**Kick-off: tabletop robot for injections into the eye**

We run eye-injection days in hired rooms, and we build our own equipment. Surgeons are our bottleneck. We need a tabletop robot that finds the eye of a seated patient and injects, while the surgeon watches on a screen with a stop button at hand. We will build 30 a year.

**The injection.** It takes one prefilled 0.5 mL glass syringe to ISO 11040-4 (20 g, barrel 6.85 mm, flange 13.4 mm, 30-gauge needle) and gives 0.05 mL. The needle goes 5 mm deep, 3.5 to 4 mm behind the cornea, in the lower outer quadrant of either eye. Pupils are 54 to 74 mm apart, and chin heights differ by 50 mm. Up to 40 injections a day, for ten years.

**Safety.** On a stop or power failure the needle leaves the eye within 0.2 s, and 60 N by hand pushes the machine off the patient. Even if software fails, nothing presses a face with over 65 N or a hand with over 140 N. At rest no finger can reach the needle. What comes near the eye is sterile.

**The patient** leans on the headrest with 80 N at the forehead and 100 N at the chin, and may pull a handhold up or outward with 100 N.

**Setting.** In every position it stays within 900 mm wide, 850 deep and 950 above the table, leads apart. Two people carry it, so 30 kg at most. Mains is 230 V by a C14 cord, to IEC 60601-1. The screen connects by M12 D-coded Ethernet. Surfaces are wiped with disinfectant between patients.

**Cost and making.** Aim for €15,000 a unit in parts and labour. Our workshop is a small machine shop with two fitters. No single tool may cost over €3,000.

The designer's answer:

**What the needle and the patient ask**

The work itself is small: a 20 g syringe and 5 mm of depth. The hard parts are the reach to both eyes, a face inside the machine, and forces that must stay low without software. Pupils 74 mm apart put each eye 37 mm from the middle. I give the sideways axis 47 mm each way, of which the limit sensors leave 45 in use, so 8 remain for the entry site and a head that sits off-centre. The chin rest is set by hand to bring the eyes to the right height.

**Three short slides instead of an arm**

A bought six-axis arm would reach, but it limits its force in software, which the brief rules out, and it would take most of the cost aim. Three stacked slides with small motors can be kept weak by hardware. X travels 94 mm, Y 80 and Z 94. All three share one design: two size 12 rails on milled risers, a Tr8 x 8 screw, and the same brackets. That serves the cost aim and the two fitters.

**One injector for both eyes**

The lower outer quadrant lies on opposite sides for the two eyes. Two injectors would double the feed, plunger drive and load cell. One injector on a rolling head reaches both sites over a range of 240°.

The needle's line stands 40° off the camera's axis. The pod over the feed then sweeps a radius of about 340 mm, so with X at its ends the machine takes 2 x (340 + 47) = 774 mm. At 60° the same pod would sweep about 444 mm and need 982, over the 900 allowed.

From above, the needle's line would cross the forehead band. A sensor in the rotor therefore permits the feed only in two sectors, without software.

**A bowl that hides the needle and lights the eye**

Lamps on an open arm would leave the needle in the patient's view. A bowl 388 mm across and 275 deep hides it. Seven of its eight strips are lit, and the needle comes through the eighth. A dished lobe stands astride the rim.

The main camera looks through a 50 mm lens of 300 mm focal length in the bowl's floor. A beam splitter adds a green cross for the patient to look at. A second camera sits in a small port beside the lens.

**Slides that are weak on purpose**

X carries about 12 kg. Reaching 30 mm/s in 0.05 s takes 7 N, and friction perhaps as much again. At 0.85 A the motor would give 0.119 N m x 2π / 0.008 m x 0.66 = 62 N at stall, and X and Y at once 88 on a slanted contact, too much for a face. Fixed resistors therefore hold both motors to 0.4 A, which makes it 0.056 N m and 29 N. A 2 mm lead would push harder and lock, which would keep a person pinned. The 8 mm lead lets a hand push a stopped slide away.

On Z a spring lifts with 107 N at the bottom and 32 at the top, against a head of 73 N. The motor, rated 80 N, has at most 41 of weight to hold, and the rest for friction and starting. A power-off brake holds the head.

**Turning a head that hangs to one side**

Bowl and injector weigh about 4.2 kg, with their centre 66 mm off the axis: 4.2 x 9.81 x 0.066 = 2.7 N m. The gear motor gives 1.3 N m, and a belt from 24 to 96 teeth makes that 1.3 x 4 x 0.93 = 4.8. Its brake holds 0.04 x 204 = 8.2. A counterweight at 180 mm radius would need 1.5 kg more on the lift, so I leave it out.

One crossed-roller bearing, 80 x 120 x 16, carries the head. Its bore sets the choice: the lens barrel stands still inside the hollow hub. A slip ring would have to clear that barrel too, so the harness rolls in a trough round the housing instead.

**In by motor, out by spring**

The needle's line crosses the bowl's wall 189 mm from the eye's centre, and the tip parks at 192. To end 5 mm inside a 24 mm eye it must reach 7, so the stroke is 185. A ball screw suits 100,000 strokes, at 250 days a year: 18.5 million turns at 18 N ask a rating of 18 x ∛18.5 = 48 N, far below what a 6 x 2 screw carries.

The return spring pushes with 10.9 N in the eye. Screw and rotor count as about 7 kg at the nut. With 2 N of friction, 5 mm take √(2 x 0.005 x 7 / 8.9) = 0.09 s. The coil stress is 8 x 10.9 x 14.3 / (π x 0.9³) = 544 MPa, or 590 with curvature. Even stainless spring wire of this size, with a strength of about 1,900, bears 0.36 x 1,900 = 684 over this life. A resistor brakes the withdrawal, so that the yoke doesn't slam home.

The carriage hangs on the drive only through a load cell, which therefore feels all the thrust. A captive stepper drives the piston home over 3 mm in a 4.65 mm bore, which is 0.051 mL. A single-use sheath stands 4 mm before the tip at home, and a pin in the frame keeps a finger from pushing it back.

**Headrest and grips**

Two 16 mm rods of tempered 420 steel carry the forehead band. At 80 N each bends with 40 x 329 / 402 = 33 MPa, against 600. Rods of 10 mm would be strong enough, but they give 0.06 mm a newton: a full lean would move the forehead by nearly 5 mm, too far with a needle in the eye. At 16 mm it is 4.8 x (10/16)⁴ = 0.7 mm, which the cameras must follow. What the posts add is to be tested. Two aluminium trusses take the lean from the posts to the bed under the X slide.

Each grip is a silicone sleeve on an aluminium core in a 6 mm loop of 5052. A 100 N pull bends the loop at its screws with about 100 x 70 / 378 = 19 MPa.

Two rubber feet stand under each loop, 318 mm from the middle. On the base's own feet alone, an upward pull of 100 N on one grip would bring 100 x 0.45 = 45 N m, against 26 x 9.81 x 0.17 = 43 from the machine's weight, and that side would lift. If the far loop carries all that is left of the weight, it bends with 155 x 109 / 378 = 45 MPa. The sheet yields at about 190 and bears about 115 for good.

**Thirty a year without hard tools**

An injection mould for a base cover 626 mm long would cost far more than €3,000. Cover, bowl and rear shell are vacuum-formed ABS, and the routed openings follow. Forming leaves some walls thicker than others, so the bowl's floor is faced and other parts keep 2.4 mm away. Column covers, pod and cable parts are printed in PA12. The two pads get small rubber moulds.

Most structural parts are milled or turned 6061. The base plate weighs about 3 kg; in steel it would be over 8, and a machine of 26 kg would come to more than 30. Tray, shutter and rear panel are cut and folded sheet.

**Supply and moving leads**

I buy the motors, rails, bearings, cameras, computer and a 24 V, 200 W medical supply. Two relays in series cut motor power, each on its own channel of both stop buttons. One button is on the rear panel, the other on a station at the surgeon's hand. Moving leads run in loops from the base to the X and Y carriages, and up the column, with clamps at their ends.

**Assembly and service**

Grips and feet go on the base plate, then X, Y and the upright. Electrics, trusses and shutter follow, then the Z rails and lift plate. The cover is lowered over the column. The head is built on the bench and dowelled to the lift plate, and the headrest comes last. A side hatch, held by magnets and one screw, opens the base.

**Against the brief**

- Syringe: fits by its sizes; the holder's vees take the 6.85 mm barrel, and a slot open at both sides the 13.4 mm flange.
- Dose: 0.051 mL by geometry; to be tested.
- Depth: 5 mm in a 24 mm eye. Depth and entry site are to be tested on model eyes.
- Pupil spacing and chin height: met, with 45 mm each way in use for the 37 needed, and 295 - 19 = 276 mm of free rod for chins 50 apart.
- Duty: to be tested; the return spring is sized for it.
- Needle out in 0.2 s: estimated at 0.10 to 0.12 with braking; to be tested.
- Pushing off: about 40 N slowly and 55 at 20 mm/s on X and Y; to be tested. The lift misses it, since its brake slips only at about 87 N. Before release four constant-force springs must balance the head at every height, and the lift must take X's motor and sprung nut, without a brake, so that it yields like X. Where the springs' drums fit in the column, beside the leads, has to be worked out. If one spring breaks, friction of about 40 N must hold 73 / 4 = 18; to be tested.
- Face, 65 N: X and Y stall at about 29 each if their screws are 66% efficient, and reach √2 x 29 = 41 at once on a slanted contact. Even screws without friction would give 44 each and 62 at once, so both slides meet it by the sum; to be tested, as is whether they still start. Roll gives about (6 + 2.7) / 0.194 = 45 at the rim while its driver holds 1.5 A. Before release that limit must be fixed in hardware, and what roll adds to the slides on one contact worked out. The lift misses it. It presses down with 93 + 73 - 101 = 65 N parked, but 120 at working height. The rim should meet a head only near parked height, which a test must show. Before release, a current fixed in hardware must hold the balanced lift to 30 N as well, which makes √3 x 30 = 52 for all three; whether it still starts is to be tested.
- Hand, 140 N: about 134 at the top of the lift, which rests on the same screw efficiency; to be tested. All three slides at once could reach √(134² + 29² + 29²) = 140.1 on a slanted contact, which still misses. The lift's 30 N limit cures this too.
- Covered needle and sterile parts: sheath, holder and port sleeve provide them; to be tested.
- Patient loads: forehead and grips met for strength. The chin bar's two thumb screws must be tested at 100 N. An upward pull of 100 N on one grip is met by the sum: it brings 100 x 0.6 = 60 N m about the far grip's feet, against 26 x 9.81 x 0.318 = 81 from the machine's weight. With the head at that end of X and the bowl's weight on that side, 81 - 5.5 - 2.7 = 73 are left. An outward pull brings at most 100 x 0.14 = 14, but needs a friction of 100 / 255 = 0.39 under the feet. To be tested at 100 N on each grip, both ways.
- Space: met, about 774 wide, 739 deep and 845 high, against 900, 850 and 950.
- Mass: about 26 kg by my sum of the pieces, under 30; to be weighed.
- C14 inlet and M12 socket: met. IEC 60601-1 and disinfectant: to be tested.
- Unit and tool cost: not costed; parts, labour and each tool have to be priced before release. The shared slide, formed covers and printed parts serve them.

One more weak spot remains. Parked, the rim stands round the forehead band, so the controller always homes Y to the rear first, then Z, then X. The balanced lift with its 30 N limit is not in the model yet: the lift there still has its single spring and its brake.

design.py (build123d, millimetres) builds the pieces and their assembly, and ends with product, the parts list, where each made piece names the folder of its shop programs. Its other words: bodies: what moves as one, the first standing still; joins: how the copies of a body hold; joints: a tree, each at 0 in the pose drawn; stops: copies that meet at the end of a range; couples: gears, screws, belts and cables; followers: pushed along until they touch; springs: their two ends; cables: drawn only; order: each copy with the way it comes from, and how far; show: about six seconds of the product at work; beside: lies by the product; pushed: stays until it is moved on; carries: the load of its use; yearly: how many are made in a year; spec: the ratings, loads, sizes and flows of such a product; drives: what moves each axis; tools: tool points with their payload. Part 1 of 6:

FILE: design.py
"""Tabletop robot for injections into the eye: three slides carry a rolling bowl with camera, needle feed and plunger."""
import math
from collections import defaultdict, namedtuple
from functools import cache

from build123d import *


sin, cos, tan = (lambda angle, f=f: f(math.radians(angle)) for f in (math.sin, math.cos, math.tan))
CUT = Mode.SUBTRACT

# ---------------------------------------------------------------- screws (ISO metric coarse)
PITCH = {2: 0.4, 2.5: 0.45, 3: 0.5, 4: 0.7, 5: 0.8, 6: 1, 8: 1.25}
CLEARANCE = {2: 2.4, 3: 3.4, 4: 4.5, 5: 5.5, 6: 6.6}
COUNTERBORE = {3: 6, 4: 7.5, 5: 9.5, 6: 11}
CAP_HEAD = {2: 3.8, 3: 5.5, 4: 7, 5: 8.5, 6: 10}
THUMB_HEAD = {3: (12, 2.5), 4: (16, 3.5)}
KEY = {2: 1.5, 3: 2.5, 4: 3, 5: 4, 6: 5}
INSERT_L = {3: 4, 4: 6}
CLINCH_HOLE = 4.2  # M3 self-clinching nut
DOWEL_TIGHT, DOWEL_SLIDING = 3.98, 4.05  # the two reamed holes for a pin of 4 m6
SEAT_TIGHT = 0.012  # N7 for a small ball bearing
JOURNAL_PLAY = 0.02  # a tail bearing slides on its screw by hand and is held by retaining compound, so that no press loads the motor's bearings

# ---------------------------------------------------------------- base cover
BASE_W, BASE_L, BASE_H = 450, 626, 198
BASE_CORNER, BASE_EDGE, BASE_WALL, BASE_FOOT = 32, 22, 3, 2
BASE_DRAFT, BASE_RISE = 1.5, 1.3  # degrees: the walls lean in, the top climbs toward the rear
ARCH_Z, ARCH_X, ARCH_SLANT = 19, 175, 8  # low cut-outs
ARCH_SIDE = (100, 535)
TONGUE_X, TONGUE_Z = 124, 2.5  # the curved edge between the front cut-outs
ROUTER_R = 3.5
PANEL_T, PANEL_FRONT, PANEL_REAR, PANEL_END = 3, 202, 161, 354
HATCH = [(131, 41), (580, 41), (580, 179), (131, 160)]
HATCH_R, HATCH_GAP, FRAME_OUT, FRAME_IN, FRAME_T = 25, 1, 7, 14, 4
CUP_AT, CUP, CUP_DEEP = (420, 106), 36, 12
MAGNET_D, MAGNET_T, KEEPER_T = 8, 3, 0.5
MAGNETS = [(138, 75), (138, 125), (573, 75), (573, 145)]
BRIDGE_Y, BRIDGE_W, BRIDGE_FOOT, BRIDGE_T = (40, 173), 16, 14, 10
OPENING_X, OPENING_Y, OPENING_R = 108, (376, 525), 19
OPENING_RAMP, COLLAR_RAMP, COLLAR_LEDGE, COLLAR_EDGE = 21.5, 20, 14.5, 0.8
DOUBLER_T, DOUBLER_X, DOUBLER_Y, DOUBLER_RIB, SHUTTER_GAP = 3, 196, (283, 596), 20, 2
WELL = BASE_WALL + DOUBLER_T
NOTCH_X, NOTCH_Z = 142, 124  # for the rear panel
BLOCK_W, BLOCK_L, BLOCK_H, BLOCK_SCREW = 30, 20, 30, 13
RIM_SPARE = 4  # the formed wall is thickest at its rim, up to the whole sheet
WALL = Rot(-BASE_DRAFT, 0, 0)  # y = 0 is the cover's front face
TOP = Location((0, 0, BASE_H), (BASE_RISE, 0, 0))  # z = 0 is its top face
SIDE = Plane((BASE_W / 2, 0, 0), (0, 1, 0), (cos(BASE_DRAFT), 0, sin(BASE_DRAFT))).location  # z = 0 is its right face
# The openings in the drafted walls are cut along x or y.
RIGHT_CUT, LEFT_CUT = (Pos(side * BASE_W / 2, 0, 0) * Plane.YZ.location for side in (1, -1))
FRONT_CUT, REAR_CUT = (Location((0, y, 0), (0, 0, turn)) * Plane.XZ.location for y, turn in ((0, 0), (BASE_L, 180)))
CUT_REACH = 14

# ---------------------------------------------------------------- base plate and electrics
BED_Z, BED_T, BED_X, BED_Y = 20, 8, 216, (9, 618)
BED_WINDOWS = [((-49, 49), (22, 92)), ((-105, -63), (22, 92)), ((63, 105), (22, 92)), ((129, 196), (60, 92)), ((-188, 176), (102, 236)),
               ((-80, 70), (246, 322)), ((-100, -8), (360, 400)), ((30, 102), (360, 466)), ((-176, -142), (340, 480)), ((136, 178), (340, 440)),
               ((-70, 124), (502, 592)), ((134, 204), (462, 562))]
BED_POCKETS = [((-196, -129), (60, 92)), ((-176, -130), (246, 296)), ((-186, -136), (516, 590)), ((-114, -78), (502, 592))]  # closed below, near the mains terminals and leads
BED_FLOOR = 2
FEET = [(side * x, y) for x, y in ((185, 45), (140, 315), (155, 603)) for side in (-1, 1)]
FOOT_H, FOOT_SEAT = 12, 3.4
INSET = BED_Z * tan(BASE_DRAFT) + BASE_WALL / cos(BASE_DRAFT)  # the cover's inner face at the plate's top
BLOCKS = [Location((x, y, BED_Z), (0, 0, turn)) for side in (-1, 1) for x, y, turn in
          ((side * 160, INSET, 0), (side * (BASE_W / 2 - INSET), 75, side * 90), (side * 176, BASE_L - INSET, 180))]
STANDOFF_H = 8
TRAY_X, TRAY_L, TRAY_T, TRAY_LIP = (-206, 190), 128, 1.5, 10
SHROUD_X, SHROUD_H = (-196, -150), 34
TRAY_SCREWS, TRAY_WINDOW = [(x, y) for x in (-199, 183) for y in (114, 218)], (120, 88)
SUPPLY_AT, SUPPLY_HOLES = (-82, 166), (150, 50)
BOARD_T = 1.6
CONTROLLER_AT, CONTROLLER, CONTROLLER_HOLES = (104, 166), (140, 110), (132, 102)
SAFETY_AT, SAFETY, SAFETY_HOLES = (0, 56), (120, 64), (112, 56)
CONTROLLER_SOCKETS = {"y": (-44, 46), "x": (-12, 46), "z": (18, 46), "head": (46, 46), "power": (-48, -46), "computer": (52, -46), "usb": (27, -22)}
SAFETY_SOCKETS = {"supply": (-52, 0), "controller": (34, 22), "stop": (54, -6)}
COMPUTER_AT, COMPUTER, COMPUTER_HOLES = (168, 512), (80, 110, 40), (60, 122)
REAR_Y, REAR_X, REAR_H, REAR_T, REAR_FOOT = 618.5, 150, 112, 2, 22
REAR_SCREWS = [(x, 604) for x in (-135, 20, 135)]
REAR = Plane((0, REAR_Y, BED_Z), (-1, 0, 0), (0, 1, 0)).location  # seen from behind
INLET_AT, INLET_CUT, INLET_SCREWS = (108, 56), (27.5, 47.5), 20  # IEC 60320 C14
EARTH_AT, FAN_AT, FAN_HOLES, STOP_AT, NETWORK_AT, REMOTE_AT = (70, 36), (16, 56), 50, (-56, 60), (-104, 56), (-104, 88)
STOP_HOLE, NETWORK_HOLE, PLATE_EARTH = 22.3, 16.2, (-125, 545)
INLET_LEADS = [(4, 14), (-4, 14), (0, -11.5)]  # live, neutral, earth
WASHER_T, LUG_SHEET, LUG_L, LUG_BARREL = 0.9, 0.8, 16, 4.4
CABLE_D, CABLE_PITCH, CABLE_SQUEEZE, CLAMP_HOLES, CLAMP_H = 6, 6.5, 0.6, 27, 9
BED_CLAMPS = [Location((x, y, BED_Z), (0, 0, turn)) for x, y, turn in ((92, 278, 0), (158, 278, 0), (197, 278, 0), (-197, 278, 0), (-197, 505, 0), (-92, 262, 90))]
CLIP_BAND, CLIP_SCREW, CLIP_END = (10, 1.2), 11, 16  # nylon P-clip for one cable
BOARD_SPACER, JUNCTION, JUNCTION_HOLES = 5, (54, 22), [(-22, 0), (10, 0)]
JUNCTION_SOCKETS, SENSOR_SOCKETS = {"trunk": (18.5, 0), "motor": (-11, 0)}, [(0.5, -5), (0.5, 5)]
STATION, STATION_BUTTONS, STATION_GLAND = (68, 106, 53), (-20, 24), (14, 20)  # stop and start; the gland's height and length
STATION_AT = Pos(-270, 530, 0)  # its lead lets it stand wherever the surgeon's hand is

# ---------------------------------------------------------------- headrest and grips
LEAN = 5  # headrest and bowl lean back together
ROD_X, ROD_D, ROD_SOCKET, ROD_FIT = 117, 16, 40, 16.05
REST = Location((0, -63, 250), (-LEAN, 0, 0))  # on the posts' tops, z along the rods
POST_W, POST_ROUND, POST_BACK = 28, 10, -0.3
POST = [(14, 22), (-26, 22, 16), (-88, 190, 110), (-83.5, 250, 10.5), (-55.5, 250, 10.5), (-53, 203, 50), (14, 143)]
POST_SCREWS = [(53, 27, 45), (141, 60, 80)]  # height, seat before the cover, length
SPACER_D, SPACER_L, SET_SCREW_Z = 12, 8, -18
POST_POCKET = (14, (64, 130), 28)  # width, heights, depth
BRACKET_T, BRACKET_TOP, BRACKET_FOOT, BRACKET_SCREWS, BRACKET_BAR = 12, (155, 128), 44, (30, 284, 324, 364), 7
BRACKET_ARCH, BRACKET_LEG, BRACKET_TAIL = (104, 81), (272, 302), (374, 53, 42)  # over supply and controller, then under the X carriage
BAND_Z, BAND_H, BAND_T, BAND_BOW, BAND_FIN, BAND_SOCKET, BAND_CAP = 295, 41, 5, 80, 19, 23, 8
BAND_FILLET = 4.2  # between socket and fin
BAND_R = (ROD_X**2 + BAND_BOW**2) / (2 * BAND_BOW)
BROW_PAD, BROW_RISE, BROW_PEGS = (103, 5, 20), 3, 32
CHIN_Z, CHIN_H, CHIN_T, CHIN_COLLAR = 129, 19, 11, 24
CHIN_BORE, CHIN_BOSS, CHIN_SCREW_Z, CHIN_RING, CHIN_GROOVE = 16.3, 1, 8.5, 15, (18.5, 2)  # groove for an O-ring 16 x 1.5
CHIN_PAD, CHIN_WRAP, CHIN_DISH, CHIN_PEGS = (68, 26, 20), 6, 3, 20
CHIN_FLANK = 3.5  # degrees: the mould's halves shut on the flanks of the pad's groove
PEG_HOLE, PEG_D, PEG_L = 5, 5.5, 4.5  # the chin pad's soft pegs are squeezed by a tenth
BARB_NECK, BARB_D, BARB_RECESS = (5.1, 3), 6.4, 7.5  # the forehead pad's pegs button through the band
GRIP_AT, GRIP_D, GRIP_L = (279, 368), 32, 128
GRIP_CORE, SLEEVE_BORE = 16, 15.7
LOOP_T, LOOP_BEND, LOOP_ROOT, LOOP_OUT, LOOP_TIP = 6, 9, 186, 346, 245
LOOP_WIDTHS = (170, 120, 70, 56)  # root, lower bend, upper bend, tip
LOOP_SCREWS, LOOP_NOTCH = [(x, y) for x in (194, 209) for y in (-62, 62)], (214, 48)
GRIP_FEET, GRIP_FOOT = [(318, y) for y in (-40, 40)], (20, 18)  # they keep the machine down when the other grip is pulled up

# ---------------------------------------------------------------- the slide that X, Y and Z share
# In a slide's frame x runs along the travel and z = 0 is the bed.
Rail = namedtuple("Rail", "w h waist pitch sink top gap block_w block_l holes deep length")
RAIL_L, BLOCK_X = 220, 44
RAIL_12 = Rail(12, 8, 10, 25, 4.5, 13, 3, 27, 34.7, (15, 20), 3.5, RAIL_L)  # miniature profile rail, size 12
RAIL_9 = Rail(9, 6.5, 7.4, 20, 3.5, 10, 2, 20, 28.9, (10, 15), 3, 280)  # size 9
RISER_W, RISER_TOP, RISER_SEAT, RISER_LIP, RISER_SINK = 16, 24, 1, 2, 6.5
RISER_SCREWS, RISER_FOOT, RISER_ARCH = (-87.5, -37.5, 37.5, 87.5), 15, 15
CARRIAGE_Z, CARRIAGE_T, CARRIAGE_X, BLOCK_SINK, NUT_SINK = RISER_TOP + RAIL_12.top, 8, 64, 5, 5.5
STOREY = CARRIAGE_Z + CARRIAGE_T
SCREW_Z, SCREW_D, SCREW_L, LEAD, STARTS = 22, 8, 150, 8, 4  # Tr8 x 8, which doesn't lock itself: a hand pushes a stopped slide away
NEMA, NEMA_HOLES, NEMA_PILOT, NEMA_L, ENCODER_L, BRAKE_L = 42.3, 31, 22, (20, 34), 15, 17  # NEMA 17; the short one on X and Y
MOUNT_T, MOUNT_W, MOUNT_EAR, MOUNT_EAR_H, MOUNT_SCREWS, MOUNT_SINK = 10, 44, 67, 10, 28, 4
NUT_X, NUT_T, NUT_W, NUT_LOW, NUT_SCREWS, NUT_CIRCLE, NUT_FLANGE = -58, 12, 40, 5.5, 14, 16, 3.5
NUT_SPRING = (14, 8, 5)  # the anti-backlash half of X and Y: diameter, length of its spring and of its collar
BUFFER_L, BUFFER_AT = 10, (15, 14)
TAIL_T, TAIL_W, TAIL_H, TAIL_SCREWS, TAIL_SINK = 14, 40, 33, 14, 9
TAIL_BEARING, TAIL_JOURNAL = (6, 8.2, 13, 5), 20  # 686
SENSOR, SENSOR_Y, SENSOR_SPOT, SENSOR_EARLY = (20, 8, 5), 12, 11, 2  # its spot lies 11 from its screw, 0.5 under the nut bracket
Slide = namedtuple("Slide", "frame gauge stroke stands")  # rails from the middle, travel each way, where the carriage stands
SLIDES_Y, Y_MIDDLE, UPRIGHT_Y, LIFT_Z = 413, 422, 440, 327
X = Slide(Pos(0, SLIDES_Y, BED_Z), 70, 47, 0)
Y = Slide(Location((0, Y_MIDDLE, BED_Z + STOREY), (0, 0, 90)), 60, 40, -34)  # its front buffer keeps rim and lobe off rods and chin bar
Z = Slide(Plane((0, UPRIGHT_Y, LIFT_Z), (0, 0, 1), (0, -1, 0)).location, 34, 47, -40)
DECK_Z, DECK_X = BED_Z + 2 * STOREY, 78  # top of the Y carriage
BED_JUNCTION, X_JUNCTION, X_CLIP = Pos(-58, 455, BED_Z), Location((-39, 374, BED_Z + STOREY), (0, 0, -90)), Pos(-39, 320, BED_Z + STOREY)
DECK_CLAMP = Pos(61, Y_MIDDLE + Y.stands, DECK_Z)
UPRIGHT_X, UPRIGHT_T, UPRIGHT_TOP, UPRIGHT_SCREWS, UPRIGHT_DOWELS = 44, 10, 440, (-26, 0, 26), (-13, 13)
Z_JUNCTION = Plane((-24, UPRIGHT_Y + UPRIGHT_T, 335), (0, 0, -1), (0, 1, 0)).location
GUSSET_X, GUSSET_T, GUSSET_FRONT, GUSSET_FOOT, GUSSET_BACK = 39, 10, 345, (360, 410), (130, 176)
SHUTTER_T, SHUTTER_X, SHUTTER_Y, SHUTTER_R, SHUTTER_LIP, SHUTTER_SCREWS = 1.5, 156.5, (300, 533), 12, 12, (395, 425)
SHUTTER_TOP = -WELL - SHUTTER_GAP  # it slopes with the top, and z counts from there
SHUTTER_Z = SHUTTER_TOP - SHUTTER_T
BEAM_X, BEAM_FLANGE, BEAM_TIP, BEAM_EAR = 153, 18, 12, 7
ANCHOR_D, ANCHOR_BORE, ANCHOR_GROOVE, ANCHOR_HEAD, ANCHOR_Y, ANCHOR_TOP = 10, 4.3, (7, 2.5), 3.5, 462, 432
BALANCE_D, BALANCE_WIRE, BALANCE_COILS, BALANCE_FREE = 20, 2, 35, 104
ANCHOR_LOW = LIFT_Z + Z.stands + NUT_X
LIFT_X, LIFT_NECK, LIFT_TOP = 48, 38, 452
LIFT_Y = UPRIGHT_Y - STOREY

# ---------------------------------------------------------------- column
COLUMN_X, COLUMN_Y, COLUMN_R, SKIN = 60, (383, 583), 18, 2
SLEEVE_TOP, SLEEVE_STEP, SLEEVE_NECK, SLEEVE_FLOOR = 335, 2.4, 432, 475  # the step counts from the top: the slot under it is 10.4 high, and a finger is 12
SLEEVE_SCREWS, LUG_X, LUG_T = [(side * 53, y) for side in (-1, 1) for y in (402, 416)], 48.5, 4
INNER_Z, INNER_INSET, INNER_SCREWS = (235, 363), 3, 25
LIFT_CLAMP, LIFT_CLAMP_TAB = Plane((39.5, 552, 371), (1, 0, 0), (0, 1, 0)).location, (8, 23)
HOOD_Z, HOOD_SCREW_Z, HOOD_SCREWS, HOOD_BOSS = (343, 520), 353, (470, 550), (392, 447)
NOSE = [(294, 104, 0), (348, 96, 4), (384, 80, 14), (440, 50, 26)]  # depth, radius, rise
CHEEK_T, CHEEK_FRONT, CHEEK_LOW, CHEEK_SCREWS, CHEEK_DOWEL, CHEEK_TIES = 10, 35, 372, (382, 436), 409, 24
CHEEK_DOWEL_IN = 6  # the dowels are 24 long and stand 8 out, for pliers
CHEEK_PLAY, CHEEK_SEAT, LIFT_LEAD_IN = 0.05, 1, 0.5  # the cheeks stand in seats of the optics plate, whose inner shoulders keep the fork wider than the neck
CHEEK_OUT = LIFT_NECK + CHEEK_PLAY + CHEEK_T
HEAD_JUNCTION, HEAD_HUB, HEAD_HUB_HOLES = Plane((CHEEK_OUT, 381, 411), (0, 0, 1), (1, 0, 0)).location, (56, 28), [(-22, -4), (22.5, -8.5)]
HEAD_HUB_SOCKETS = {"trunk": (10, -5.5), "computer": (-11, -10.5), "roll": (18.3, 6), "harness": (6.5, 0.8), "camera": (2, 10), "target": (10, 10), "reader": (-24.5, 8)}

# ---------------------------------------------------------------- head: z is the depth behind the rim's middle, y points down
HEAD = Location((0, 10, 450), (-90 - LEAN, 0, 0))
ROLL_POSE, ROLL_RANGE = -165, (-45, 195)  # over the top, to 30 degrees below the horizontal on each side
ROTOR = HEAD * Rot(0, 0, ROLL_POSE)  # x points at the needle
RIM_R, RIM_ROUND, CONE, BOWL_DEEP, BOWL_CORNER, BOWL_WALL, BOWL_HOLE = 181, 13, 21, 262, 8, 2.6, 62
STRIPS, STRIP_DEPTH, STRIP_L, STRIP_W, STRIP_R, STRIP_T = 8, 136.5, 196, 13, 3.5, 10
GLUE_GAP = 0.15
LIGHT, LIGHT_SCREWS, LIGHT_POCKET = (192, 12), 91, (172, 8, 7)
LIGHT_PADS, LIGHT_ROWS, LIGHT_PAD_PITCH = 76, 2, 3.6
NEEDLE_WINDOW_T, NEEDLE_PORT, NEEDLE_PORT_SHIFT, NEEDLE_PORT_RIM = 2, (31, 20.8), 4.9, 2
PORT_R, PORT_D = 49.5, 20
PORT_BODY, PORT_HOLE, SIDE_CAMERA = 17, 17.3, (14, 18)
LOBE_ANGLE, LOBE_SPAN, LOBE_AT, LOBE_SECTION, LOBE_TILT = 132, 17, (184, -1), (29, 19), -30
LOBE_DISH, LOBE_DISH_AT = 80, (134, -83)  # the dish leaves 2.4 over the rim
LOBE_TRIM, LOBE_TRIM_AT = 22, (16.4, 52)  # diameter; degrees round the bowl and round the rim: each end stops 0.9 thick where it would run out to nothing
SHELL = [(189, -3), (186.5, 45), (108, 292)]  # rear shell: radius, depth; its edge has 1.8 of room in the rolled rim
SHELL_WALL, SHELL_KNEE, SHELL_CORNER, SHELL_HOLE, SHELL_WINDOW, SHELL_WINDOW_W, SHELL_CUT = 2, 150, 8, 92.5, (7.5, 175), 79, 11
WALL_SPARE = 2.4  # bowl and rear shell are thickest at their narrow ends, up to the whole sheet: their floors are faced, and nothing else comes nearer than this
SHELL_SLOPE = math.degrees(math.atan2(SHELL[1][0] - SHELL[2][0], SHELL[2][1] - SHELL[1][1]))
SHELL_SIDE = Plane((SHELL[2][0], 0, SHELL[2][1]), (sin(SHELL_SLOPE), 0, -cos(SHELL_SLOPE)), (cos(SHELL_SLOPE), 0, sin(SHELL_SLOPE))).location  # x runs from the floor to the rim

# roll joint
DISC_Z, DISC_R, DISC_PILOT = (284, 290), 98, 70
LEGS, LEG_R, LEG_D, COLLAR_Z = (35, 105, 150, 210, 255, 325), 80, 11, (237, 254)
COLLAR_WALLS, COLLAR_PAD = (3.4, 6.4), (50, 8, 6)  # the pads' inner radius, width and height
DOWEL_LEGS, DOWEL_R, DOWEL_OUT, DOWEL_SLOT, DOWEL_LEAD_IN = (35, 210), 90, 4, (6.5, 4.3), 0.8
HARNESS_HOLE = (-84, 0, 14)
GUIDE_ANGLES, GUIDE_GAP, GUIDE_WALL, GUIDE_Z, GUIDE_HUB, GUIDE_SCREWS = (-45, 234), 6, 1.2, (305, 344), 2, (-25, 90, 205)
TRACK_ANGLES, TRACK_R, TRACK_FOOT, TRACK_WALL, TRACK_GAP = (171, 331), (78, 90), 76, 2, 1
HARNESS_D, HARNESS_BEND, HARNESS_TOE, HARNESS_SQUEEZE = 4.5, 15, 6, 0.5
CAP, CAP_AT, CAP_SCREWS = (24, 9, 3), (2, 7.5), 8  # the clamp at each end of the harness, and its place on the bend
BEARING_Z, BEARING_BORE, BEARING_D, BEARING_W, BEARING_PITCH = 304, 80, 120, 16, 99  # crossed rollers
HUB_D, HUB_BORE, HUB_END, HUB_SCREWS, PULLEY_SCREWS = 92, 60, 316, 40, 34.5
HOUSING_D, HOUSING_WAIST, HOUSING_BORE, HOUSING_END, HOUSING_WINDOW = 140, 134, 110, 346, 30
HOUSING_SCREWS, HOUSING_R = (0, 60, 120, 180, 225, 315), 61
RING_T, RING_BORE, RING_SCREWS, RING_R = 5, 104, [22.5 + 45 * k for k in range(8)], 65
STOP_R, STOP_PINS, ROTOR_PIN, STOP_PIN, STOP_PIN_HOLE = 58, (-127, 127), 90, 6, 5.97  # they meet 1 degree beyond each end of the range
# From above, the needle's line crosses the forehead band. A sensor in the rotor sees an ear of the clamp ring only where the line is free, and elsewhere shuts off the feed.
FREE_ROLL, EAR_R, SECTOR_ANGLE, SECTOR_R, SECTOR_SENSOR, SECTOR_GAP = ((-50, -15), (165, 200)), 75.5, -18, 72.6, (5, 25), 0.5
BELT_PITCH, BELT_W, BELT_TEETH, BELT_LAND, BELT_Z, BELT_CENTRES = 3, 9, 113, 0.38, 327, 71  # HTD 3M
BIG_TEETH, SMALL_TEETH, GROOVE_W, GROOVE_DEEP, PULLEY_FACE, PULLEY_END, PULLEY_SINK = 96, 24, 2, 1.3, 10, 338, 8
ROLL_ENCODER = (78, 88, 6)  # the belt passes over it
READER, READER_R, READER_SCREWS = (30, 12, 5.5), 41.5, 11
PLATE_T, PLATE_LAND, PLATE_EAR = 8, 2, (31, 80)
PLATE_BACK = HOUSING_END + PLATE_T
ROLL_MOTOR_D, ROLL_MOTOR_PILOT, ROLL_MOTOR_CIRCLE, ROLL_MOTOR_SINK = 32, 19, 26, 4
ROLL_GEAR_L, ROLL_STATOR_L, ROLL_BRAKE_L = 43, 40, 28  # three planetary stages; the motor; brake, encoder and driver
ROLL_MOTOR_L = ROLL_GEAR_L + ROLL_STATOR_L + ROLL_BRAKE_L
MOTOR_CUP, MOTOR_CUP_T, MOTOR_CUP_SCREWS, BELT_SLACK, BELT_TAKE_UP = 38, 4, 25, 6, 1.5
ROLL_MOTOR = HEAD * Location((0, -BELT_CENTRES, PLATE_BACK - ROLL_MOTOR_SINK), (180, 0, 0))

# optics
LENS_D, LENS_Z, LENS_T, LENS_FRONT, LENS_REAR, LENS_CLEAR = 50, 266, 8, 161.5, 581, 46  # achromat, f 300: the iris lies near its focus, so the camera looks at infinity
SURROUND_D, SURROUND_Z, SURROUND_THREAD, SURROUND_PITCH = 76, (256, 260), 53, 0.75
BARREL_D, BARREL_WAIST, BARREL_FLOOR, BARREL_HOLE, BARREL_SCREWS, BARREL_PILOT = 58, 54, 334, 24, 24, 30
CAMERA, CAMERA_HOLES, CUBE, TARGET_LEAD, TARGET_SLOT = (40, 28), 32, 25, (9, -18), (11, 5.5)

# head board
HEAD_SOCKETS = {"harness": (-49, -8.5), "camera": (-49, 15.5), "feed": (36, -22), "flex": (30, 22), "plunger": (14, 22), "lights": (-30, 22), "home": (4, -24), "sector": (-4, -24)}
HEAD_BOARD, HEAD_BOARD_HOLES, HEAD_BOARD_Z = (110, 56), (102, 48), 76
HOLDER_T, HOLDER_BEND, HOLDER_LEAN, HOLDER_FOOT, HOLDER_L, HOLDER_SCREWS = 1.5, 3, 18, (72, 100), 134, [(-84, side * 20) for side in (-1, 1)]

# ---------------------------------------------------------------- injector: x runs out from the eye's centre, z away from the frame
# The eye's centre lies 25 before the rim's middle: on both pads it is 31 behind the rods, and Y brings the needle to eyes from 20 on.
EYE_Z, NEEDLE_ANGLE, NEEDLE_STROKE = -25, 40, 185  # the stroke ends 5 inside an eye of 24; X and Z shift the entry to 3.5 to 4 behind the cornea
PLUNGER_STROKE, PLUNGER_SPARE, DOSE = 15, 4, 3  # 3 in the syringe's bore are 0.05 mL. The piston is driven home, which the encoder sees; the actuator has 4 more for a short syringe
LINE = Plane((0, 0, EYE_Z), (sin(NEEDLE_ANGLE), 0, cos(NEEDLE_ANGLE)), (cos(NEEDLE_ANGLE), 0, -sin(NEEDLE_ANGLE))).location
NEEDLE = ROTOR * LINE
FRAME_X, FRAME_Y, FRAME_Z, FRAME_TOP, END_T, RAIL_END, RAIL_LIP = (213, 494), 37, (-33, -26), 1, 6, 493, (3, 1.5)
FRAME_WINDOWS = [((220, 250), (12, 31)), ((270, 372), (12, 31)), ((380, 482), (12, 31)), ((296, 450), (-33, -23))]
HOME_BUFFER, HOME_Y = (-30, 2), -28
END_SCREWS, POD_SCREWS = [(side * 26, -29.5) for side in (-1, 1)], [(side * 10, -19) for side in (-1, 1)]
DRIVE_Y, DRIVE_Z, FEED_WALL, FEED_MOTOR, FEED_HOLES, FEED_LEAD = 26, -12, (256, 262), (22, 35), 17, 2
FEED_BEARING, BALL_NUT, BALL_NUT_HOLES = (4, 5.6, 9, 4), (12, 17, 4), 18  # 684; nut: body, length, flange
SPRING_Y, SPRING_Z, SPRING_SEAT, SPRING_ROD, SPRING_NECK, SPRING_PIN_HOLE, SPRING_ROD_FLOAT = -27.5, -8, 204, 12, 8, 6, 1  # the rod's end float takes up scatter and warmth
STOP_WALL = (-17, -15)  # beside the spring, from its seat to the depth stop
SEAT_WALL, SEAT_FLOOR, SPRING_CUP = 2.5, -17, (16, 6)  # the seat reaches out over the bowl's back; the cup is bored in the yoke
RETURN_D, RETURN_WIRE, RETURN_COILS, RETURN_FREE = 15.2, 0.9, 64, 393  # 10.9 N in the eye, 4.3 N at home: 590 and 230 MPa, which the wire bears for good; the coils keep the gap of EN 13906-1
SLED_Y, SLED_T, SLED_END, SLED_BLOCKS, YOKE_BLOCK, LUGS, LUG_Z = 11, 5.5, 9, (415, 445), 476, (471, 479), (-24, 6)
LANCE_BOSS, LANCE_BOSS_R, LANCE_BOSS_TOP, PUSHER_WALL = (424, 436), 5, 9, (455, 459)
SLED_BOARD, SLED_BOARD_X, SLED_BOARD_SCREWS = (44, 32), 444, 7.5
SLED_SOCKETS = {"flex": (18.3, -3.5), "cell": (10, 12.5), "scale": (6, -12.5), "plunger": (-4, -12.5)}
CELL_AT, CELL_D, CELL_STUD = (18, 2), 12, 7
PUSHER, PUSHER_HOLES, PUSHER_PILOT, PUSHER_NOSE, RAM_HELD = (20, 40), 16, 15, 442.5, 15  # NEMA 8
SCALE_Y, SCALE, SCALE_READER, SCALE_SCREWS = -17.7, (200, 6, 1), 7, (-13, -20)
TIP, BARREL_X, SYRINGE_D, SYRINGE_BORE, SYRINGE_FLANGE = 192, (219, 267), 6.85, 4.65, (2, 10.5, 13.4)  # 0.5 mL glass syringe, ISO 11040-4, 6% Luer
THUMB_X, THUMB_D, STEM_D = (274, 275.6), 9.5, 3  # primed to the dose
CRADLE_X, CRADLE_W, CRADLE_Z, CRADLE_LIP, CRADLE_VEE, CRADLE_WALL, CRADLE_SOCKET = (235, 302), 13.4, (-13, 5.5), 2.5, -1.9, 1.5, (288, -9)
CLIP_X, CLIP_GAP, CLIP_FLOOR, FLANGE_PLAY = (244, 256), 0.1, -7, 0.3
CLIP_T, CLIP_BEND, CLIP_HALF, CLIP_LEAN, CLIP_PRELOAD, CLIP_FLARE = 0.25, 1, 4.3, 25, 0.4, (2.6, 35)  # the flare's length and angle
LANCE_D, LANCE_BORE, LANCE_SPIGOT, LANCE_FLAT, RAM_ROOM, PUSH_ROD = 8, 3, 6, (4.2, 0.6), (4.5, 14), 2.5
SHEATH_X, SHEATH_CONE, SHEATH_NOSE, SHEATH_HOLE, SHEATH_WALL, SHEATH_PLAY = (188, 383), 217, (7, 3), 4, 0.8, 0.3
SHEATH_SLIDE, SHEATH_SPARE = 17, 1  # at home its nose stands 4 before the needle's tip; in the feed it lies back at the hub
SPIGOT_X, SPIGOT_FLANGE, SPIGOT_SEAT = 360, 6, 381  # of the sheath's collar
LATCH_X, LATCH_W, LATCH_T, LATCH_BARB, LATCH_SLIT = (368, 381), 8, 1.3, ((376, 379, 379.75), 0.9), 0.7
FORK_Y, FORK_Z, FORK_END, FORK_PIN, FORK_PIN_HOLE = (10.6, 13.6), (-21.5, -17), 404, 3, 2.98
E_CLIP, E_CLIP_GROOVE = (5, 11, 0.7, 4.1), 0.8  # DIN 6799, 5
SHEATH_SPRING_D, SHEATH_WIRE, SHEATH_COILS, SHEATH_FREE = 9.6, 0.6, 22, 46  # 1.7 N at home, 0.5 N in the feed
TUNNEL_ROOM, TUNNEL_END, TUNNEL_WALL, TUNNEL_FLANGE, TUNNEL_BARB = 1, 212, 1.4, 1.2, 0.7
TONGUE_W, TONGUE_ROOT, TONGUE_SLIT, TONGUE_CATCH, PULL_TAB = 10, 206, 0.6, 6, (12, 10)
ARM_T, ARM_SEAT, ARM_STRUT, ARM_FLANGE, ARM_FOOT, ARM_FOOT_T = 16, (245, 321), (278, 298), 10, (66, 97), 14
ARM_SCREWS, ARM_DOWEL, ARM_FOOT_SCREWS, ARM_KEY, ARM_KEY_PLAY = (253, 313), 293, (77, 90), 1.5, 0.2
POD_Y, POD_Z, POD_END, POD_KNEE, POD_ROUND, POD_RIBS = 42.5, (-39, 34), 506, 381, 12, ((240, 470), (12.5, 14), 24)
POD_SIDE_SCREW, POD_SIDE_BOSS, POD_PLAY = (264, sum(FRAME_Z) / 2), (8, 14), 0.1  # near the pod's mouth, into each edge of the frame; the bosses are cones, which ride over the end plate
FLAT_LOOP, FLAT_LANES = 486, (SLED_SOCKETS["flex"][1], 9)  # signals, and the plunger motor's phases


# ================================================================ features that many pieces share
def outline(*corners):
    """A face through corners (x, y), each rounded if it has a radius as well."""
    with BuildSketch() as face:
        Polygon(*[corner[:2] for corner in corners], align=None)
        for x, y, *radius in corners:
            if radius:
                fillet(face.vertices().sort_by_distance((x, y, 0))[0], radius[0])
    return face.sketch


def mirrored(*half):
    """The corners of one half of an outline, and those of its image across x = 0."""
    return [*half, *[(-x, *rest) for x, *rest in half[::-1]]]


def block(xs, ys, zs, corner=0, mode=Mode.ADD):
    """A block between two planes on each axis, with its upright edges rounded."""
    with BuildPart() as solid:
        with BuildSketch(Plane.XY.offset(min(zs))):
            with Locations((sum(xs) / 2, sum(ys) / 2)):
                size = abs(xs[1] - xs[0]), abs(ys[1] - ys[0])
                RectangleRounded(*size, corner) if corner else Rectangle(*size)
        extrude(amount=abs(zs[1] - zs[0]))
    add(solid.part, mode=mode)


def turned(*section, mode=Mode.ADD):
    """A body of revolution about z, from corners (diameter, z)."""
    with BuildPart() as solid:
        with BuildSketch(Plane.XZ):
            Polygon(*[(d / 2, z) for d, z in section], align=None)
        revolve(axis=Axis.Z)
    add(solid.part, mode=mode)


def rod(d, z0, z1, mode=Mode.ADD):
    turned((0, z0), (d, z0), (d, z1), (0, z1), mode=mode)


def hole(d, depth):
    """Every hole enters at z = 0 and runs toward -z."""
    rod(d, 0, -depth, CUT)


def drilled(d, depth):
    turned((0, 0), (d, 0), (d, -depth), (0, -depth - 0.3 * d), mode=CUT)


def tapped(m, depth):
    """A blind thread; its core hole runs three pitches further."""
    core, end = m - PITCH[m], -depth - 3 * PITCH[m]
    turned((0, 0), (m, 0), (m, -depth), (core, -depth), (core, end), (0, end - 0.3 * core), mode=CUT)


def threaded(m, depth):
    """A thread right through."""
    rod(m, 0, -depth, CUT)


def reamed(d, depth, blind=False):
    turned((0, 0), (d, 0), (d, -depth), (0, -depth - 0.3 * d * blind), mode=CUT)


def counterbore(d, depth):
    rod(d, 0, -depth, CUT)


def bearing_seat(d, depth):
    """Bored, with a lead-in."""
    turned((0, 0), (d + 0.6, 0), (d, -0.3), (d, -depth), (0, -depth), mode=CUT)


def bolt_hole(m, depth, sink=0):
    hole(CLEARANCE[m], depth)
    if sink:
        counterbore(COUNTERBORE[m], sink)


def countersunk(m, depth):
    """For ISO 10642."""
    mouth = 2.24 * m + 0.1
    turned((0, 0), (mouth, 0), (CLEARANCE[m], (CLEARANCE[m] - mouth) / 2), (CLEARANCE[m], -depth), (0, -depth), mode=CUT)


def insert_hole(m):
    hole(m + 1, INSERT_L[m] + 2)


def both(size):
    return -size, size


def around(middle, size):
    return middle - size / 2, middle + size / 2


def corners(size, at=(0, 0), z=0):
    return [(x, y, z) for x in around(at[0], size[0]) for y in around(at[1], size[1])]


def circle(r, angles, z=0):
    return [(r * cos(a), r * sin(a), z) for a in angles]


def facing(way, *points):
    """Places whose z points along way: a screw there comes from that side, and a hole enters from it."""
    return [Plane(point, z_dir=way).location for point in points]


UP, DOWN, RIGHT, LEFT, BACK, FRONT = (0, 0, 1), (0, 0, -1), (1, 0, 0), (-1, 0, 0), (0, 1, 0), (0, -1, 0)
ALONG = Plane.YZ.location  # z runs along x


# ================================================================ base
@cache
def base_body(inset):
    """The base's outer shape, or what lies inset within it."""
    with BuildPart() as body:
        with BuildSketch():
            with Locations((0, BASE_L / 2)):
                RectangleRounded(BASE_W - 2 * inset, BASE_L - 2 * inset, BASE_CORNER - inset)
        extrude(amount=BASE_H + BASE_CORNER, taper=BASE_DRAFT)
        split(bisect_by=Plane((0, 0, BASE_H - inset), z_dir=(0, -sin(BASE_RISE), cos(BASE_RISE))), keep=Keep.BOTTOM)
        fillet(body.faces().sort_by(Axis.Z)[-1].edges(), BASE_EDGE - inset)
    return body.part


def tongue():
    """The round whose lowest part is the edge of the base's front, as middle and radius."""
    sag = ARCH_Z - TONGUE_Z
    radius = (TONGUE_X**2 + sag**2) / (2 * sag)
    return (0, TONGUE_Z + radius), radius


def front_arch():
    with BuildSketch() as arch:
        add(outline(*mirrored((ARCH_X + 2 * ARCH_SLANT, -ARCH_Z), (ARCH_X, ARCH_Z, ROUTER_R))))
        with Locations(tongue()[0]):
            Circle(tongue()[1], mode=CUT)
        fillet(arch.vertices().group_by(Axis.Y)[-1].sort_by_distance((0, 0, 0))[:2], 30)
    return arch.sketch


def side_arch():
    front, rear = ARCH_SIDE
    return outline((front - ARCH_SLANT, -BED_Z), (rear + ARCH_SLANT, -BED_Z), (rear - ARCH_SLANT, BED_Z, ROUTER_R), (front + ARCH_SLANT, BED_Z, ROUTER_R))


def rear_notch():
    return outline(*mirrored((NOTCH_X, -BED_Z), (NOTCH_X, NOTCH_Z, 10)))


def hatch_outline(grow):
    with BuildSketch() as face:
        add(outline(*[(*corner, HATCH_R) for corner in HATCH]))
        if grow:
            offset(amount=grow)
    return face.sketch


def column_opening(grow=0):
    with BuildSketch() as face:
        with Locations((0, sum(OPENING_Y) / 2)):
            RectangleRounded(2 * (OPENING_X + grow), OPENING_Y[1] - OPENING_Y[0] + 2 * grow, OPENING_R + grow)
    return face.sketch


@cache
def make_cover():
    with BuildPart() as cover:
        add(base_body(0))
        add(base_body(BASE_WALL), mode=CUT)
        split(bisect_by=Plane.XY.offset(BASE_FOOT))
        for place, opening in ((FRONT_CUT, front_arch()), (LEFT_CUT, side_arch()), (RIGHT_CUT, side_arch()), (RIGHT_CUT, hatch_outline(0)), (REAR_CUT, rear_notch())):
            with BuildSketch(Plane(place)):
                add(opening)
            extrude(amount=CUT_REACH, both=True, mode=CUT)
        with BuildSketch(Plane.XY.offset(BASE_H)):
            add(column_opening(OPENING_RAMP))
        extrude(amount=2 * CUT_REACH, mode=CUT)
        with Locations(*facing(FRONT, *[(WALL * Pos(x, -1, z)).position for x in both(ROD_X) for z, _, _ in POST_SCREWS])):
            hole(SPACER_D + 1, BASE_WALL + 2)
    return cover.part


def panel_bend():
    """The centre panel's bend: height of its axis along the front wall, and its angle."""
    angle = 90 - BASE_DRAFT - BASE_RISE
    edge = BASE_H / (cos(BASE_DRAFT) - sin(BASE_DRAFT) * tan(BASE_RISE))
    return edge - BASE_EDGE * tan(angle / 2), angle


def panel_top():
    """The length of the centre panel's top, from the end of its bend."""
    return (PANEL_END - BASE_H * tan(BASE_DRAFT)) / cos(BASE_RISE) - BASE_EDGE * tan(panel_bend()[1] / 2)


def panel_front():
    with BuildSketch() as face:
        add(outline(*mirrored((PANEL_FRONT / 2, 0), (PANEL_FRONT / 2, panel_bend()[0]))))
        with Locations(tongue()[0]):
            Circle(tongue()[1], mode=Mode.INTERSECT)
    return face.sketch


@cache
def make_centre_panel():
    """The raised band that runs up the front and back to the column."""
    height, angle = panel_bend()
    axis = Axis((0, BASE_EDGE, height), (-1, 0, 0))
    with BuildPart() as panel:
        with BuildSketch(Plane.XZ):
            add(panel_front())
        extrude(amount=PANEL_T)
        revolve(panel.faces().sort_by(Axis.Z)[-1], axis, angle)
        with BuildSketch(Plane((0, BASE_EDGE * (1 - cos(angle)), height + BASE_EDGE * sin(angle)), (1, 0, 0), (0, -cos(angle), sin(angle)))):
            add(outline(*mirrored((PANEL_FRONT / 2, 0), (PANEL_REAR / 2, panel_top(), 4))))
        extrude(amount=PANEL_T)
    return panel.part


@cache
def make_hatch():
    with BuildPart() as hatch:
        with BuildSketch():
            add(hatch_outline(-HATCH_GAP))
            with Locations(CUP_AT):
                RectangleRounded(CUP + 0.4, CUP + 0.4, 4, mode=CUT)
        extrude(amount=-BASE_WALL)
    return hatch.part


@cache
def make_hatch_frame():
    with BuildPart() as frame:
        with BuildSketch():
            add(hatch_outline(FRAME_OUT))
            add(hatch_outline(-FRAME_IN), mode=CUT)
            with Locations(*MAGNETS):
                Circle(MAGNET_D / 2 + GLUE_GAP, mode=CUT)
        extrude(amount=-FRAME_T)
    return frame.part


@cache
def make_finger_cup():
    with BuildPart() as cup:
        block(both(CUP / 2), both(CUP / 2), (0, -CUP_DEEP), 4)
        block(both(CUP / 2 + 5), both(CUP / 2 + 5), (-BASE_WALL, -BASE_WALL - 2), 6)
        block(both(CUP / 2 - 2), both(CUP / 2 - 2), (0, 2 - CUP_DEEP), 3, CUT)
        with Locations((0, 0, 2 - CUP_DEEP)):
            bolt_hole(4, 2)
    return cup.part

@cache
def make_hatch_bridge():
    """Spans the hatch behind the finger cup. One screw in the cup's floor goes into it, so that the hatch opens only with a key"""
    xs, (low, high) = around(CUP_AT[0], BRIDGE_W), BRIDGE_Y
    with BuildPart() as bridge:
        block(xs, BRIDGE_Y, (-BASE_WALL - FRAME_T, -CUP_DEEP - BRIDGE_T), 3)
        block(around(CUP_AT[0], 2 * BRIDGE_W), (low + BRIDGE_FOOT, high - BRIDGE_FOOT), (0, -CUP_DEEP), mode=CUT)
        with Locations((*CUP_AT, -CUP_DEEP)):
            insert_hole(4)
    return bridge.part


@cache
def make_opening_collar():
    """Lies on the doubler's ledge and lines the column's opening. A finger that the column pushes slides up its ramp of 15 degrees."""
    with BuildPart() as collar:
        for grow, thickness in ((COLLAR_LEDGE, -DOUBLER_T), (OPENING_RAMP, BASE_WALL)):  # within the doubler, then within the cover
            with BuildSketch(Plane.XY.offset(-BASE_WALL)):
                add(column_opening(grow - 0.5))
                add(column_opening(), mode=CUT)
            extrude(amount=thickness)
        for grow, z in ((0, COLLAR_EDGE - WELL), (COLLAR_RAMP, 0)):
            with BuildSketch(Plane.XY.offset(z)):
                add(column_opening(grow))
        loft(ruled=True, mode=CUT)
    return collar.part


@cache
def make_top_doubler():
    """Glued under the top round the opening, with a rib bent down before the shutter. The opening's edge gives under 0.9 for 10 N, and has 2 to the shutter"""
    front, rear = DOUBLER_Y
    with BuildPart() as doubler:
        with BuildSketch(Plane.YZ):
            add(folded(DOUBLER_T, DOUBLER_T, (rear, -BASE_WALL), (front, -BASE_WALL), (front, -BASE_WALL - DOUBLER_RIB)))
        extrude(amount=DOUBLER_X, both=True)
        fillet(doubler.edges().filter_by(Axis.Z).group_by(Axis.Y)[-1], BASE_CORNER)
        with BuildSketch():
            add(column_opening(COLLAR_LEDGE))
        extrude(amount=-WELL, mode=CUT)
    return doubler.part


@cache
def make_cover_block():
    """Glued in a fixture that gauges its sole from the doubler's underside, which sets the gap over the shutter"""
    with BuildPart() as foot:
        with BuildSketch(Plane.YZ):
            add(outline((0, 0), (BLOCK_L, 0), (BLOCK_L, 12), (5, BLOCK_H), (BLOCK_H * tan(BASE_DRAFT), BLOCK_H)))
        extrude(amount=BLOCK_W / 2, both=True)
        with Locations(*facing(DOWN, (0, BLOCK_SCREW, 0))):
            insert_hole(4)
    return foot.part


def loop_screws(side):
    return [(side * x, GRIP_AT[1] + y) for x, y in LOOP_SCREWS]


def bed_outline():
    with BuildSketch() as face:
        add(outline(*mirrored((BED_X, BED_Y[0], 24), (BED_X, BED_Y[1], 24))))
        for xs, ys in BED_WINDOWS:
            with Locations((sum(xs) / 2, sum(ys) / 2)):
                RectangleRounded(xs[1] - xs[0], ys[1] - ys[0], 8, mode=CUT)
    return face.sketch


@cache
def make_base_plate():
    with BuildPart() as plate:
        with BuildSketch():
            add(bed_outline())
        extrude(amount=-BED_T)
        for xs, ys in BED_POCKETS:
            block(xs, ys, (0, BED_FLOOR - BED_T), 8, CUT)
        with Locations((0, SLIDES_Y)):
            slide_bed(X, BED_T)
        with Locations(*FEET, *loop_screws(-1), *loop_screws(1)):
            threaded(5, BED_T)
        with Locations(*REAR_SCREWS, *corners(COMPUTER_HOLES, COMPUTER_AT), PLATE_EARTH):
            threaded(4, BED_T)
        with Locations(*TRAY_SCREWS, *corners(SAFETY_HOLES, SAFETY_AT)):
            threaded(3, BED_T)
        with Locations(*[Pos(0, 0, -BED_Z) * at for at in junction_screws(BED_JUNCTION) + clamp_screws(*BED_CLAMPS)]):
            threaded(3, BED_T)
        with Locations(*[(x, y) for x in both(ROD_X) for y in BRACKET_SCREWS]):
            bolt_hole(6, BED_T)
        for at in BLOCKS:  # a thicker wall sets its block further in
            with BuildSketch(Plane(at * Pos(0, BLOCK_SCREW + RIM_SPARE / 2, -BED_Z))):
                SlotCenterToCenter(RIM_SPARE, CLEARANCE[4], rotation=90)
            extrude(amount=-BED_T, mode=CUT)
    return plate.part


def folded(thickness, radius, *line):
    """The section of a bent sheet whose outer face runs through the corners of line, turning left at each."""
    with BuildSketch() as section:
        with BuildLine():
            FilletPolyline(*line, radius=radius + thickness)
            offset(amount=thickness, side=Side.LEFT)
        make_face()
    return section.sketch


@cache
def make_tray():
    """Carries supply and motion controller. Its rear lip rises past the open end of the mains terminals"""
    front, rear = around(SUPPLY_AT[1], TRAY_L)
    with BuildPart() as tray:
        with BuildSketch(Plane.YZ.offset(TRAY_X[0])):
            add(folded(TRAY_T, TRAY_T, (front, TRAY_LIP), (front, 0), (rear, 0), (rear, TRAY_LIP)))
        extrude(amount=TRAY_X[1] - TRAY_X[0])
        with BuildSketch(Plane.XZ.offset(-rear)):
            add(outline((SHROUD_X[0], TRAY_LIP), (SHROUD_X[1], TRAY_LIP), (SHROUD_X[1], SHROUD_H, 4), (SHROUD_X[0], SHROUD_H, 4)))
        extrude(amount=TRAY_T)
        with Locations(SUPPLY_AT, CONTROLLER_AT):
            block(both(TRAY_WINDOW[0] / 2), both(TRAY_WINDOW[1] / 2), (0, TRAY_T), 8, CUT)
        with Locations((0, 0, TRAY_T)):
            with Locations(*TRAY_SCREWS, *corners(CONTROLLER_HOLES, CONTROLLER_AT)):
                bolt_hole(3, TRAY_T)
            with Locations(*corners(SUPPLY_HOLES, SUPPLY_AT)):
                bolt_hole(4, TRAY_T)
    return tray.part


@cache
def make_rear_panel():
    """Seen from behind, with its outer face on z = 0"""
    with BuildPart() as panel:
        with BuildSketch(Plane.YZ):
            add(folded(REAR_T, REAR_T, (REAR_H, 0), (0, 0), (0, -REAR_FOOT)))
        extrude(amount=REAR_X, both=True)
        with BuildSketch():
            with Locations(INLET_AT):
                RectangleRounded(*INLET_CUT, 1.5)
                with Locations((-INLET_SCREWS, 0), (INLET_SCREWS, 0)):
                    Circle(CLEARANCE[3] / 2)
            with Locations(EARTH_AT, *[at[:2] for at in corners((FAN_HOLES, FAN_HOLES), FAN_AT)]):
                Circle(CLEARANCE[4] / 2)
            for y in range(-24, 25, 8):  # the fan's grille
                with Locations((FAN_AT[0], FAN_AT[1] + y)):
                    SlotOverall(2 * math.sqrt(28**2 - y**2), 5)
            with Locations(STOP_AT):
                Circle(STOP_HOLE / 2)
            with Locations(NETWORK_AT, REMOTE_AT):
                Circle(NETWORK_HOLE / 2)
        extrude(amount=-REAR_T, mode=CUT)
        with Locations(*facing(BACK, *[(-x, REAR_T, y - REAR_Y) for x, y in REAR_SCREWS])):
            bolt_hole(4, REAR_T)
    return panel.part


@cache
def make_cable_clamp():
    """A saddle that presses three cables, which run along y, on the plate; thinner ones are taped up to size"""
    with BuildPart() as clamp:
        block(both(CLAMP_HOLES / 2 + 3.5), both(5), (0, CLAMP_H), 2)
        with BuildSketch(Plane.XZ):
            with GridLocations(CABLE_PITCH, 0, 3, 1):
                SlotOverall(2 * (CABLE_D - CABLE_SQUEEZE), CABLE_D, rotation=90)
        extrude(amount=5, both=True, mode=CUT)
        block(both(CABLE_PITCH), both(5), (0, CABLE_D - 1.5), mode=CUT)
        with Locations(*[(x, 0, CLAMP_H) for x in both(CLAMP_HOLES / 2)]):
            bolt_hole(3, CLAMP_H)
    return clamp.part


# ================================================================ headrest and grips
POST_TOP = WALL.inverse() * REST  # the rod's seat on its post
POST_SEAT = Plane.XZ.offset(-POST_BACK).location  # its face toward the cover


def post_pocket():
    width, heights, _ = POST_POCKET
    with BuildSketch() as face:
        with Locations((0, sum(heights) / 2)):
            SlotOverall(heights[1] - heights[0], width, rotation=90)
    return face.sketch


@cache
def make_post():
    with BuildPart() as post:
        with BuildSketch(Plane.YZ):
            add(outline(*POST))
        extrude(amount=POST_W / 2, both=True)
        fillet([edge for edge in post.edges() if abs(edge.center().X) > POST_W / 2 - 0.1 and edge.center().Y < POST[0][0] - 1], POST_ROUND)
        split(bisect_by=Plane(POST_SEAT))
        split(bisect_by=Plane(POST_TOP), keep=Keep.BOTTOM)
        with BuildSketch(Plane(POST_SEAT)):
            add(post_pocket())
        extrude(amount=POST_POCKET[2], mode=CUT)
        for z, seat, _ in POST_SCREWS:
            with Locations(*facing(FRONT, (0, -seat - 15, z))):
                bolt_hole(6, seat + 15, 15)
        with Locations(POST_TOP):
            reamed(ROD_FIT, ROD_SOCKET, blind=True)
            with Locations(*facing(BACK, (0, 18, SET_SCREW_Z))):
                threaded(4, 18)
    return post.part


BRACKET_FACE = POST_BACK + SPACER_L


def bay(*joints):
    """The opening between the bars of a truss whose middle lines run through these joints."""
    with BuildSketch() as face:
        add(outline(*joints))
        offset(amount=-BRACKET_BAR / 2 - 4.5)
        offset(amount=4.5)
    return face.sketch


@cache
def make_headrest_bracket():
    """A truss that takes the patient's lean from the post straight to the bed of the X slide"""
    foot, top = ((BRACKET_FACE / cos(BASE_DRAFT) + z * tan(BASE_DRAFT), z) for z in (BED_Z, BRACKET_TOP[0]))
    (front, rear), (start, arch), (end, root, tip), half = BRACKET_LEG, BRACKET_ARCH, BRACKET_TAIL, BRACKET_BAR / 2
    post, leg = BRACKET_SCREWS[0] - half, front + half
    upper = [(y, BRACKET_TOP[0] - half + (BRACKET_TOP[1] - BRACKET_TOP[0]) * (y - top[0]) / (rear - top[0])) for y in (post, (post + leg) / 2, leg)]
    lower = [(y, arch + half) for y in (start - half, (post + 3 * leg) / 4, leg)]
    with BuildPart() as bracket:
        with BuildSketch(Plane.YZ):
            add(outline(foot, (BRACKET_FOOT, BED_Z), (BRACKET_FOOT, BED_Z + 10, 8), (start, arch, 20), (front, arch, 8), (front, BED_Z), (end, BED_Z), (end, tip, 4), (rear, root, 4.5),
                        (rear, BRACKET_TOP[1], 10), top))
            for joints in (((post, BED_Z + 2), lower[0], upper[0]), (upper[0], lower[0], upper[1]), (lower[0], lower[1], upper[1]), (upper[1], lower[1], lower[2], upper[2])):
                add(bay(*joints), mode=CUT)
        extrude(amount=BRACKET_T / 2, both=True)
        with Locations(*facing(DOWN, *[(0, y, BED_Z) for y in BRACKET_SCREWS])):
            tapped(6, 14)
        with Locations(*[WALL * at for at in facing(FRONT, *[(0, BRACKET_FACE, z) for z, _, _ in POST_SCREWS])]):
            tapped(6, 16)
    return bracket.part


ROD_CHAMFER = 1
ROD_TOP = BAND_Z + BAND_H - BAND_CAP + 0.6  # its chamfer seats in the point of the socket


@cache
def make_rod():
    """Of tempered bar, 600 MPa: 200 N on the forehead pad bend the two rods with 82. Their width is for stiffness."""
    with BuildPart() as bar:
        rod(ROD_D, -ROD_SOCKET, ROD_TOP)
        chamfer(bar.edges().filter_by(GeomType.CIRCLE), ROD_CHAMFER)
        with Locations((0, 0, ROD_TOP)):
            tapped(4, 11)
    return bar.part


def band_arc(outer, inner):
    """A ring about the middle of the forehead band's bow, between two distances from its centre line."""
    with BuildSketch() as ring:
        with Locations((0, BAND_BOW - BAND_R)):
            Circle(BAND_R + outer)
            Circle(BAND_R + inner, mode=CUT)
    return ring.sketch


BROW_Z = BAND_H + BROW_RISE - BROW_PAD[2] / 2
BROW_FACE = BAND_BOW - BAND_R + math.sqrt((BAND_R - BAND_T / 2) ** 2 - BROW_PEGS**2)  # the band's inner face at the pegs


@cache
def make_forehead_band():
    """Of aluminium, and drawn down tight on both rods, so that it ties them into one frame."""
    with BuildPart() as band:
        with BuildSketch() as plan:
            add(band_arc(BAND_T / 2, -BAND_T / 2))
            with Locations((0, -BAND_FIN - BAND_R)):
                Rectangle(4 * BAND_R, 2 * BAND_R, mode=CUT)
            fillet(plan.vertices().group_by(Axis.Y)[0], 1.5)
            with Locations((-ROD_X, 0), (ROD_X, 0)):
                Circle(BAND_SOCKET / 2)
            fillet([corner for corner in plan.vertices() if abs(corner.Y) > 1 and math.hypot(abs(corner.X) - ROD_X, corner.Y) < BAND_SOCKET / 2 + 0.1], BAND_FILLET)
        extrude(amount=BAND_H)
        for x in both(ROD_X):
            with Locations(*facing(DOWN, (x, 0, 0))):
                reamed(ROD_FIT, BAND_H - BAND_CAP, blind=True)
            with Locations((x, 0, BAND_H)):
                countersunk(4, BAND_CAP)
        with Locations(*facing(BACK, *[(x, BROW_FACE + 2 * BAND_T, BROW_Z) for x in both(BROW_PEGS)])):
            hole(PEG_HOLE, 2 * BAND_T + 1)
            counterbore(BARB_RECESS, 2 * BAND_T - BARB_NECK[1])
    return band.part


def brow_room():
    """The forehead pad's outline as the patient sees it, with its draft."""
    with BuildPart() as room:
        with BuildSketch(Plane.XZ.offset(-BAND_BOW - BAND_T / 2)):
            RectangleRounded(BROW_PAD[0], BROW_PAD[2], 2)
        extrude(amount=28, taper=1)
    return room.part


@cache
def make_forehead_pad():
    with BuildPart() as pad:
        with BuildSketch():
            add(band_arc(-BAND_T / 2, -BAND_T / 2 - BROW_PAD[1]))
        extrude(amount=BROW_PAD[2], both=True)
        with BuildSketch(Plane.XY.offset(BAND_H - BROW_Z)):  # its lip lies over the band's upper edge
            add(band_arc(BAND_T / 2, -BAND_T))
        extrude(amount=BROW_RISE)
        add(brow_room(), mode=Mode.INTERSECT)
        with Locations(*facing(BACK, *[(x, BROW_FACE, 0) for x in both(BROW_PEGS)])):
            rod(BARB_NECK[0], -2, BARB_NECK[1])
        with Locations(*facing(BACK, *[(x, BROW_FACE + BARB_NECK[1], 0) for x in both(BROW_PEGS)])):
            Cone(BARB_D / 2, PEG_HOLE / 2 - 0.5, PEG_L - BARB_NECK[1], align=(Align.CENTER, Align.CENTER, Align.MIN))
    return pad.part


@cache
def make_chin_bar():
    """An O-ring in each collar carries it while it is moved, and a thumb screw behind each clamps it."""
    back = CHIN_COLLAR / 2 + CHIN_BOSS
    with BuildPart() as bar:
        with BuildSketch() as plan:
            Rectangle(2 * ROD_X, CHIN_T)
            with Locations(*[(x, CHIN_BOSS / 2) for x in both(ROD_X)]):
                SlotCenterToCenter(CHIN_BOSS, CHIN_COLLAR, rotation=90)
            fillet([corner for corner in plan.vertices() if abs(abs(corner.Y) - CHIN_T / 2) < 0.1], 5)
        extrude(amount=CHIN_H)
        for x in both(ROD_X):
            with Locations((x, 0, CHIN_H)):
                reamed(CHIN_BORE, CHIN_H)
            with Locations((x, 0)):
                rod(CHIN_GROOVE[0], *around(CHIN_RING, CHIN_GROOVE[1]), CUT)
            with Locations(*facing(BACK, (x, back, CHIN_SCREW_Z))):
                threaded(4, back)
        with Locations(*[(x, 0, CHIN_H) for x in both(CHIN_PEGS)]):
            drilled(PEG_HOLE, PEG_L + 1)
    return bar.part
